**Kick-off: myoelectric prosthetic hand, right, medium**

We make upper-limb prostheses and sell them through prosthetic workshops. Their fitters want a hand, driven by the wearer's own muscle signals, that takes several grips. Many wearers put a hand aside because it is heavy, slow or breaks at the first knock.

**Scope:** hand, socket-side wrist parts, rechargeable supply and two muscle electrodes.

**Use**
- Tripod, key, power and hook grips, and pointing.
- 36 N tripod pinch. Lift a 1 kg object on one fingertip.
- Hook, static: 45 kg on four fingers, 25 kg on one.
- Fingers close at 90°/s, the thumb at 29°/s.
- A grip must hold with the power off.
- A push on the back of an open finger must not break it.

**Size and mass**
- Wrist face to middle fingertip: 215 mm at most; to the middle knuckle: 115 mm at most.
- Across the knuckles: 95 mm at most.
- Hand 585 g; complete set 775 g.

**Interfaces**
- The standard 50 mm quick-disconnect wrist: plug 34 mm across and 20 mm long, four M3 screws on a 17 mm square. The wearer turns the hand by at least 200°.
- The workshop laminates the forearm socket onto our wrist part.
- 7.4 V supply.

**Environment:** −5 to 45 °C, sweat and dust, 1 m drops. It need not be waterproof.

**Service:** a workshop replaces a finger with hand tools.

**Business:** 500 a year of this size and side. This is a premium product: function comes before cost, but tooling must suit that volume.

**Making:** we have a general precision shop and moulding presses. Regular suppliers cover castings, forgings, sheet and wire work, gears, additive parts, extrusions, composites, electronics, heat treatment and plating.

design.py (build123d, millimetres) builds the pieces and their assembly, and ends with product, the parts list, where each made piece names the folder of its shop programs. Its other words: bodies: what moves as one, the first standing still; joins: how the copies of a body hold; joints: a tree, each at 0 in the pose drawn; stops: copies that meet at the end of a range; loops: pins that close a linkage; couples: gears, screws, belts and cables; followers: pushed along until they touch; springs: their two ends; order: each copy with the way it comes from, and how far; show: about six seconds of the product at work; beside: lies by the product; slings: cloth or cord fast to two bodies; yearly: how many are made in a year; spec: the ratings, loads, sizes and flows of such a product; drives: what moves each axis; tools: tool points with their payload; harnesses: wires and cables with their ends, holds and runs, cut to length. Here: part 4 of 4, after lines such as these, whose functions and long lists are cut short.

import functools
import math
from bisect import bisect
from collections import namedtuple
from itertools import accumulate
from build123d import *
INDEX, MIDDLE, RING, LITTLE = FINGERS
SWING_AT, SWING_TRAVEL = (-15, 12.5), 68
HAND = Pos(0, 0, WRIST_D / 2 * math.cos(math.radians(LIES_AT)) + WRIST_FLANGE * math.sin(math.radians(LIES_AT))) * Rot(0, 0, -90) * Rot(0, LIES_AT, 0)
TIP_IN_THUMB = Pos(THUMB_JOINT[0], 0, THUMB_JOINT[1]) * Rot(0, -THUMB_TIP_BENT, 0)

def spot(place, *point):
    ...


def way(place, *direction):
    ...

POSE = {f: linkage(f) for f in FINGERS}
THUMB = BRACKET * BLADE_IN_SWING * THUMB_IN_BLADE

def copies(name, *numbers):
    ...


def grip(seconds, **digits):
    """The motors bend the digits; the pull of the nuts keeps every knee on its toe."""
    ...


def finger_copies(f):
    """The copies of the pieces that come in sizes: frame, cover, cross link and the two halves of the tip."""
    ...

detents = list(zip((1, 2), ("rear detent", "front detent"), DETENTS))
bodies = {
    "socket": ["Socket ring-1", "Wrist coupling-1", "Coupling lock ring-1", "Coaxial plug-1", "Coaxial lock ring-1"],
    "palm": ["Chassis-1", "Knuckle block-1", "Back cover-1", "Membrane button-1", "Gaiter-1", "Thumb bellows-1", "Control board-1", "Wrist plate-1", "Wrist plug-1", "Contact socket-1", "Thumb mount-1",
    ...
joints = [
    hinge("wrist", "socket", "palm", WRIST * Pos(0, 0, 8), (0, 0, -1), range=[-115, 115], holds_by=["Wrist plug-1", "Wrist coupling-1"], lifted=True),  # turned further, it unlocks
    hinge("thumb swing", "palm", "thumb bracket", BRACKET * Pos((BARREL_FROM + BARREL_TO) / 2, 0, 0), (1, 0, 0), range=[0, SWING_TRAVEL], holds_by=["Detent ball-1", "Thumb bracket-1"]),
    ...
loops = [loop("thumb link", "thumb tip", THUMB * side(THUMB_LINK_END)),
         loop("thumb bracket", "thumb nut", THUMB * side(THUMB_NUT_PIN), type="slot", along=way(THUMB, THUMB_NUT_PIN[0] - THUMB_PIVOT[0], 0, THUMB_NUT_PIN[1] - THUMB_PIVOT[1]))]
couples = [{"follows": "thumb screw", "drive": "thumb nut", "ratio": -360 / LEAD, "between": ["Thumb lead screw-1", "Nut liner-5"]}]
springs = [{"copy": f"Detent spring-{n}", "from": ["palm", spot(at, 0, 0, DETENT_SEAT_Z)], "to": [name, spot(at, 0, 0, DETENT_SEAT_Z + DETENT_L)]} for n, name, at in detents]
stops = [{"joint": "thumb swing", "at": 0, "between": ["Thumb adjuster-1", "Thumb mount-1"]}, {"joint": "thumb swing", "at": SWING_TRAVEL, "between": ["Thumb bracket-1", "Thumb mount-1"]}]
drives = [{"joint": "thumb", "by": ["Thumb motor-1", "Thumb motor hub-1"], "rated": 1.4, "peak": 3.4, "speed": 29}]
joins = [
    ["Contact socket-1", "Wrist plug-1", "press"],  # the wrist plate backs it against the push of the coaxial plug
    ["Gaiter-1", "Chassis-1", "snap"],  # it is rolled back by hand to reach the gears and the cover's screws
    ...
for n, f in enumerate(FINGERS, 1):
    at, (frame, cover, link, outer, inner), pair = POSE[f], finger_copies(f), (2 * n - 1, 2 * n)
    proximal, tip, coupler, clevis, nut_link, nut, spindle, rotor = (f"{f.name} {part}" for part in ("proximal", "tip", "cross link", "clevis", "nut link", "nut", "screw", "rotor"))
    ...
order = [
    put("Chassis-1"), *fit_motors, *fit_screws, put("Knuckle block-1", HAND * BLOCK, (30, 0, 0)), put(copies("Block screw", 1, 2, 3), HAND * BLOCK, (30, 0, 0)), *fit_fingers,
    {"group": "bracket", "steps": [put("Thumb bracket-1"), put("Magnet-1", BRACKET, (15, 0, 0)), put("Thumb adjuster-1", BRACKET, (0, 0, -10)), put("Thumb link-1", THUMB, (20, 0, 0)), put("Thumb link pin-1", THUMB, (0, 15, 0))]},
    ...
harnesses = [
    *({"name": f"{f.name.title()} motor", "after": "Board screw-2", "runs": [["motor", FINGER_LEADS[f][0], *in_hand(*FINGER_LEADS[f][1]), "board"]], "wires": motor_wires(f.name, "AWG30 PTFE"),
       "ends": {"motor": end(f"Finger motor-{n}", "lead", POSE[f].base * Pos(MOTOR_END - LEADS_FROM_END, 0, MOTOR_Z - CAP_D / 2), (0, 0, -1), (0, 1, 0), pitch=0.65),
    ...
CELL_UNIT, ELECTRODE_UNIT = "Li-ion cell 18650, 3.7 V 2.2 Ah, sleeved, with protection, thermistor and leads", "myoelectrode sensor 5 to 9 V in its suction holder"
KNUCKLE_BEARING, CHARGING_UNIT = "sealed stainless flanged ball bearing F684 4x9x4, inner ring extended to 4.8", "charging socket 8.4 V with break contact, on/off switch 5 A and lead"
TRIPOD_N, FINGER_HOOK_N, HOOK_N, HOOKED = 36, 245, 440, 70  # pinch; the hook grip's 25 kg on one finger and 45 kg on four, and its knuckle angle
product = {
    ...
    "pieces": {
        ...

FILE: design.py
        "Charging socket": {"bought": CHARGING_UNIT, "finish": "#8f8b80 plastic", "grams": 4}, "Charging jack": {"bought": CHARGING_UNIT, "finish": "blackened steel", "grams": 1},
        "Electrode holder": {"bought": ELECTRODE_UNIT, "finish": "#d9d0bf plastic", "grams": 6}, "Electrode": {"bought": ELECTRODE_UNIT, "finish": "#d7b898 plastic", "grams": 3.9},
        "Electrode contact": {"bought": ELECTRODE_UNIT, "finish": "stainless steel", "grams": 0.2},
    },
    "bodies": bodies,
    "joins": joins,
    "joints": joints,
    "loops": loops,
    "couples": couples,
    "followers": [{"joint": name, "between": [f"Detent ball-{n}", "Thumb bracket-1"], "toward": 1} for n, name, _ in detents],
    "stops": stops,
    "springs": springs,
    "slings": [["Thumb bellows-1", "palm", "thumb"]],  # a limp boot, fast to both; its folds hold as much wall as the swung thumb needs
    "drives": drives,
    "tools": [{"on": "Finger pad-2", "at": spot(POSE[MIDDLE].tip, MIDDLE.tip - 10, 0, 11), "payload_kg": 1}],  # estimated; the screw holds it without power, and in use four fingers share the lifting
    "harnesses": harnesses,
    "order": order,
    "show": [
        grip(1.1, index=29.8, middle=31.5, ring=70, little=70, thumb=23.5),  # tripod
        grip(0.9, index=0, middle=0, ring=0, little=0, thumb=0),
        {"move": {"thumb swing": SWING_TRAVEL}, "seconds": 0.7},
        grip(1, index=46, middle=72, ring=72, little=72),
        grip(1.2, thumb=37.1),  # key grip
        grip(0.4, thumb=25),
        grip(0.7, index=0),  # pointing
        grip(0.9, middle=0, ring=0, little=0, thumb=0),
        {"move": {"thumb swing": 0}, "seconds": 0.7},
    ],
    "beside": [*(f"{name}-{n}" for name in ("Cell", "Cell cap", "Electrode holder", "Electrode") for n in (1, 2)), *copies("Electrode contact", *range(1, 7)), "Battery electronics-1", "Battery plug-1", "Charging socket-1",
               "Charging jack-1"],
    "spec": {
        "grams": 775,
        "volts": 7.4, "use": "held", "celsius": [-5, 45], "drop_mm": 1000,  # it is worn on the arm
        "loads": [
            {"on": "Thumb tip-1", "newtons": TRIPOD_N, "way": way(THUMB * TIP_IN_THUMB, 0, 0, -1), "at": spot(THUMB * TIP_IN_THUMB, 19, 0, 2.5)},
            *({"on": finger_copies(f)[4], "newtons": TRIPOD_N / 2, "way": way(POSE[f].tip, 0, 0, -1), "at": spot(POSE[f].tip, f.tip - 10, -1, 6)} for f in (INDEX, MIDDLE)),
            {"on": "Long proximal frame-1", "newtons": FINGER_HOOK_N, "way": way(POSE[MIDDLE].proximal * Rot(0, HOOKED, 0), 1, 0, 0), "at": spot(POSE[MIDDLE].tip, 0, 0, 0)},
            {"on": "Knuckle block-1", "newtons": HOOK_N, "way": way(HAND, 1, 0, 0)},
        ],
    },
}
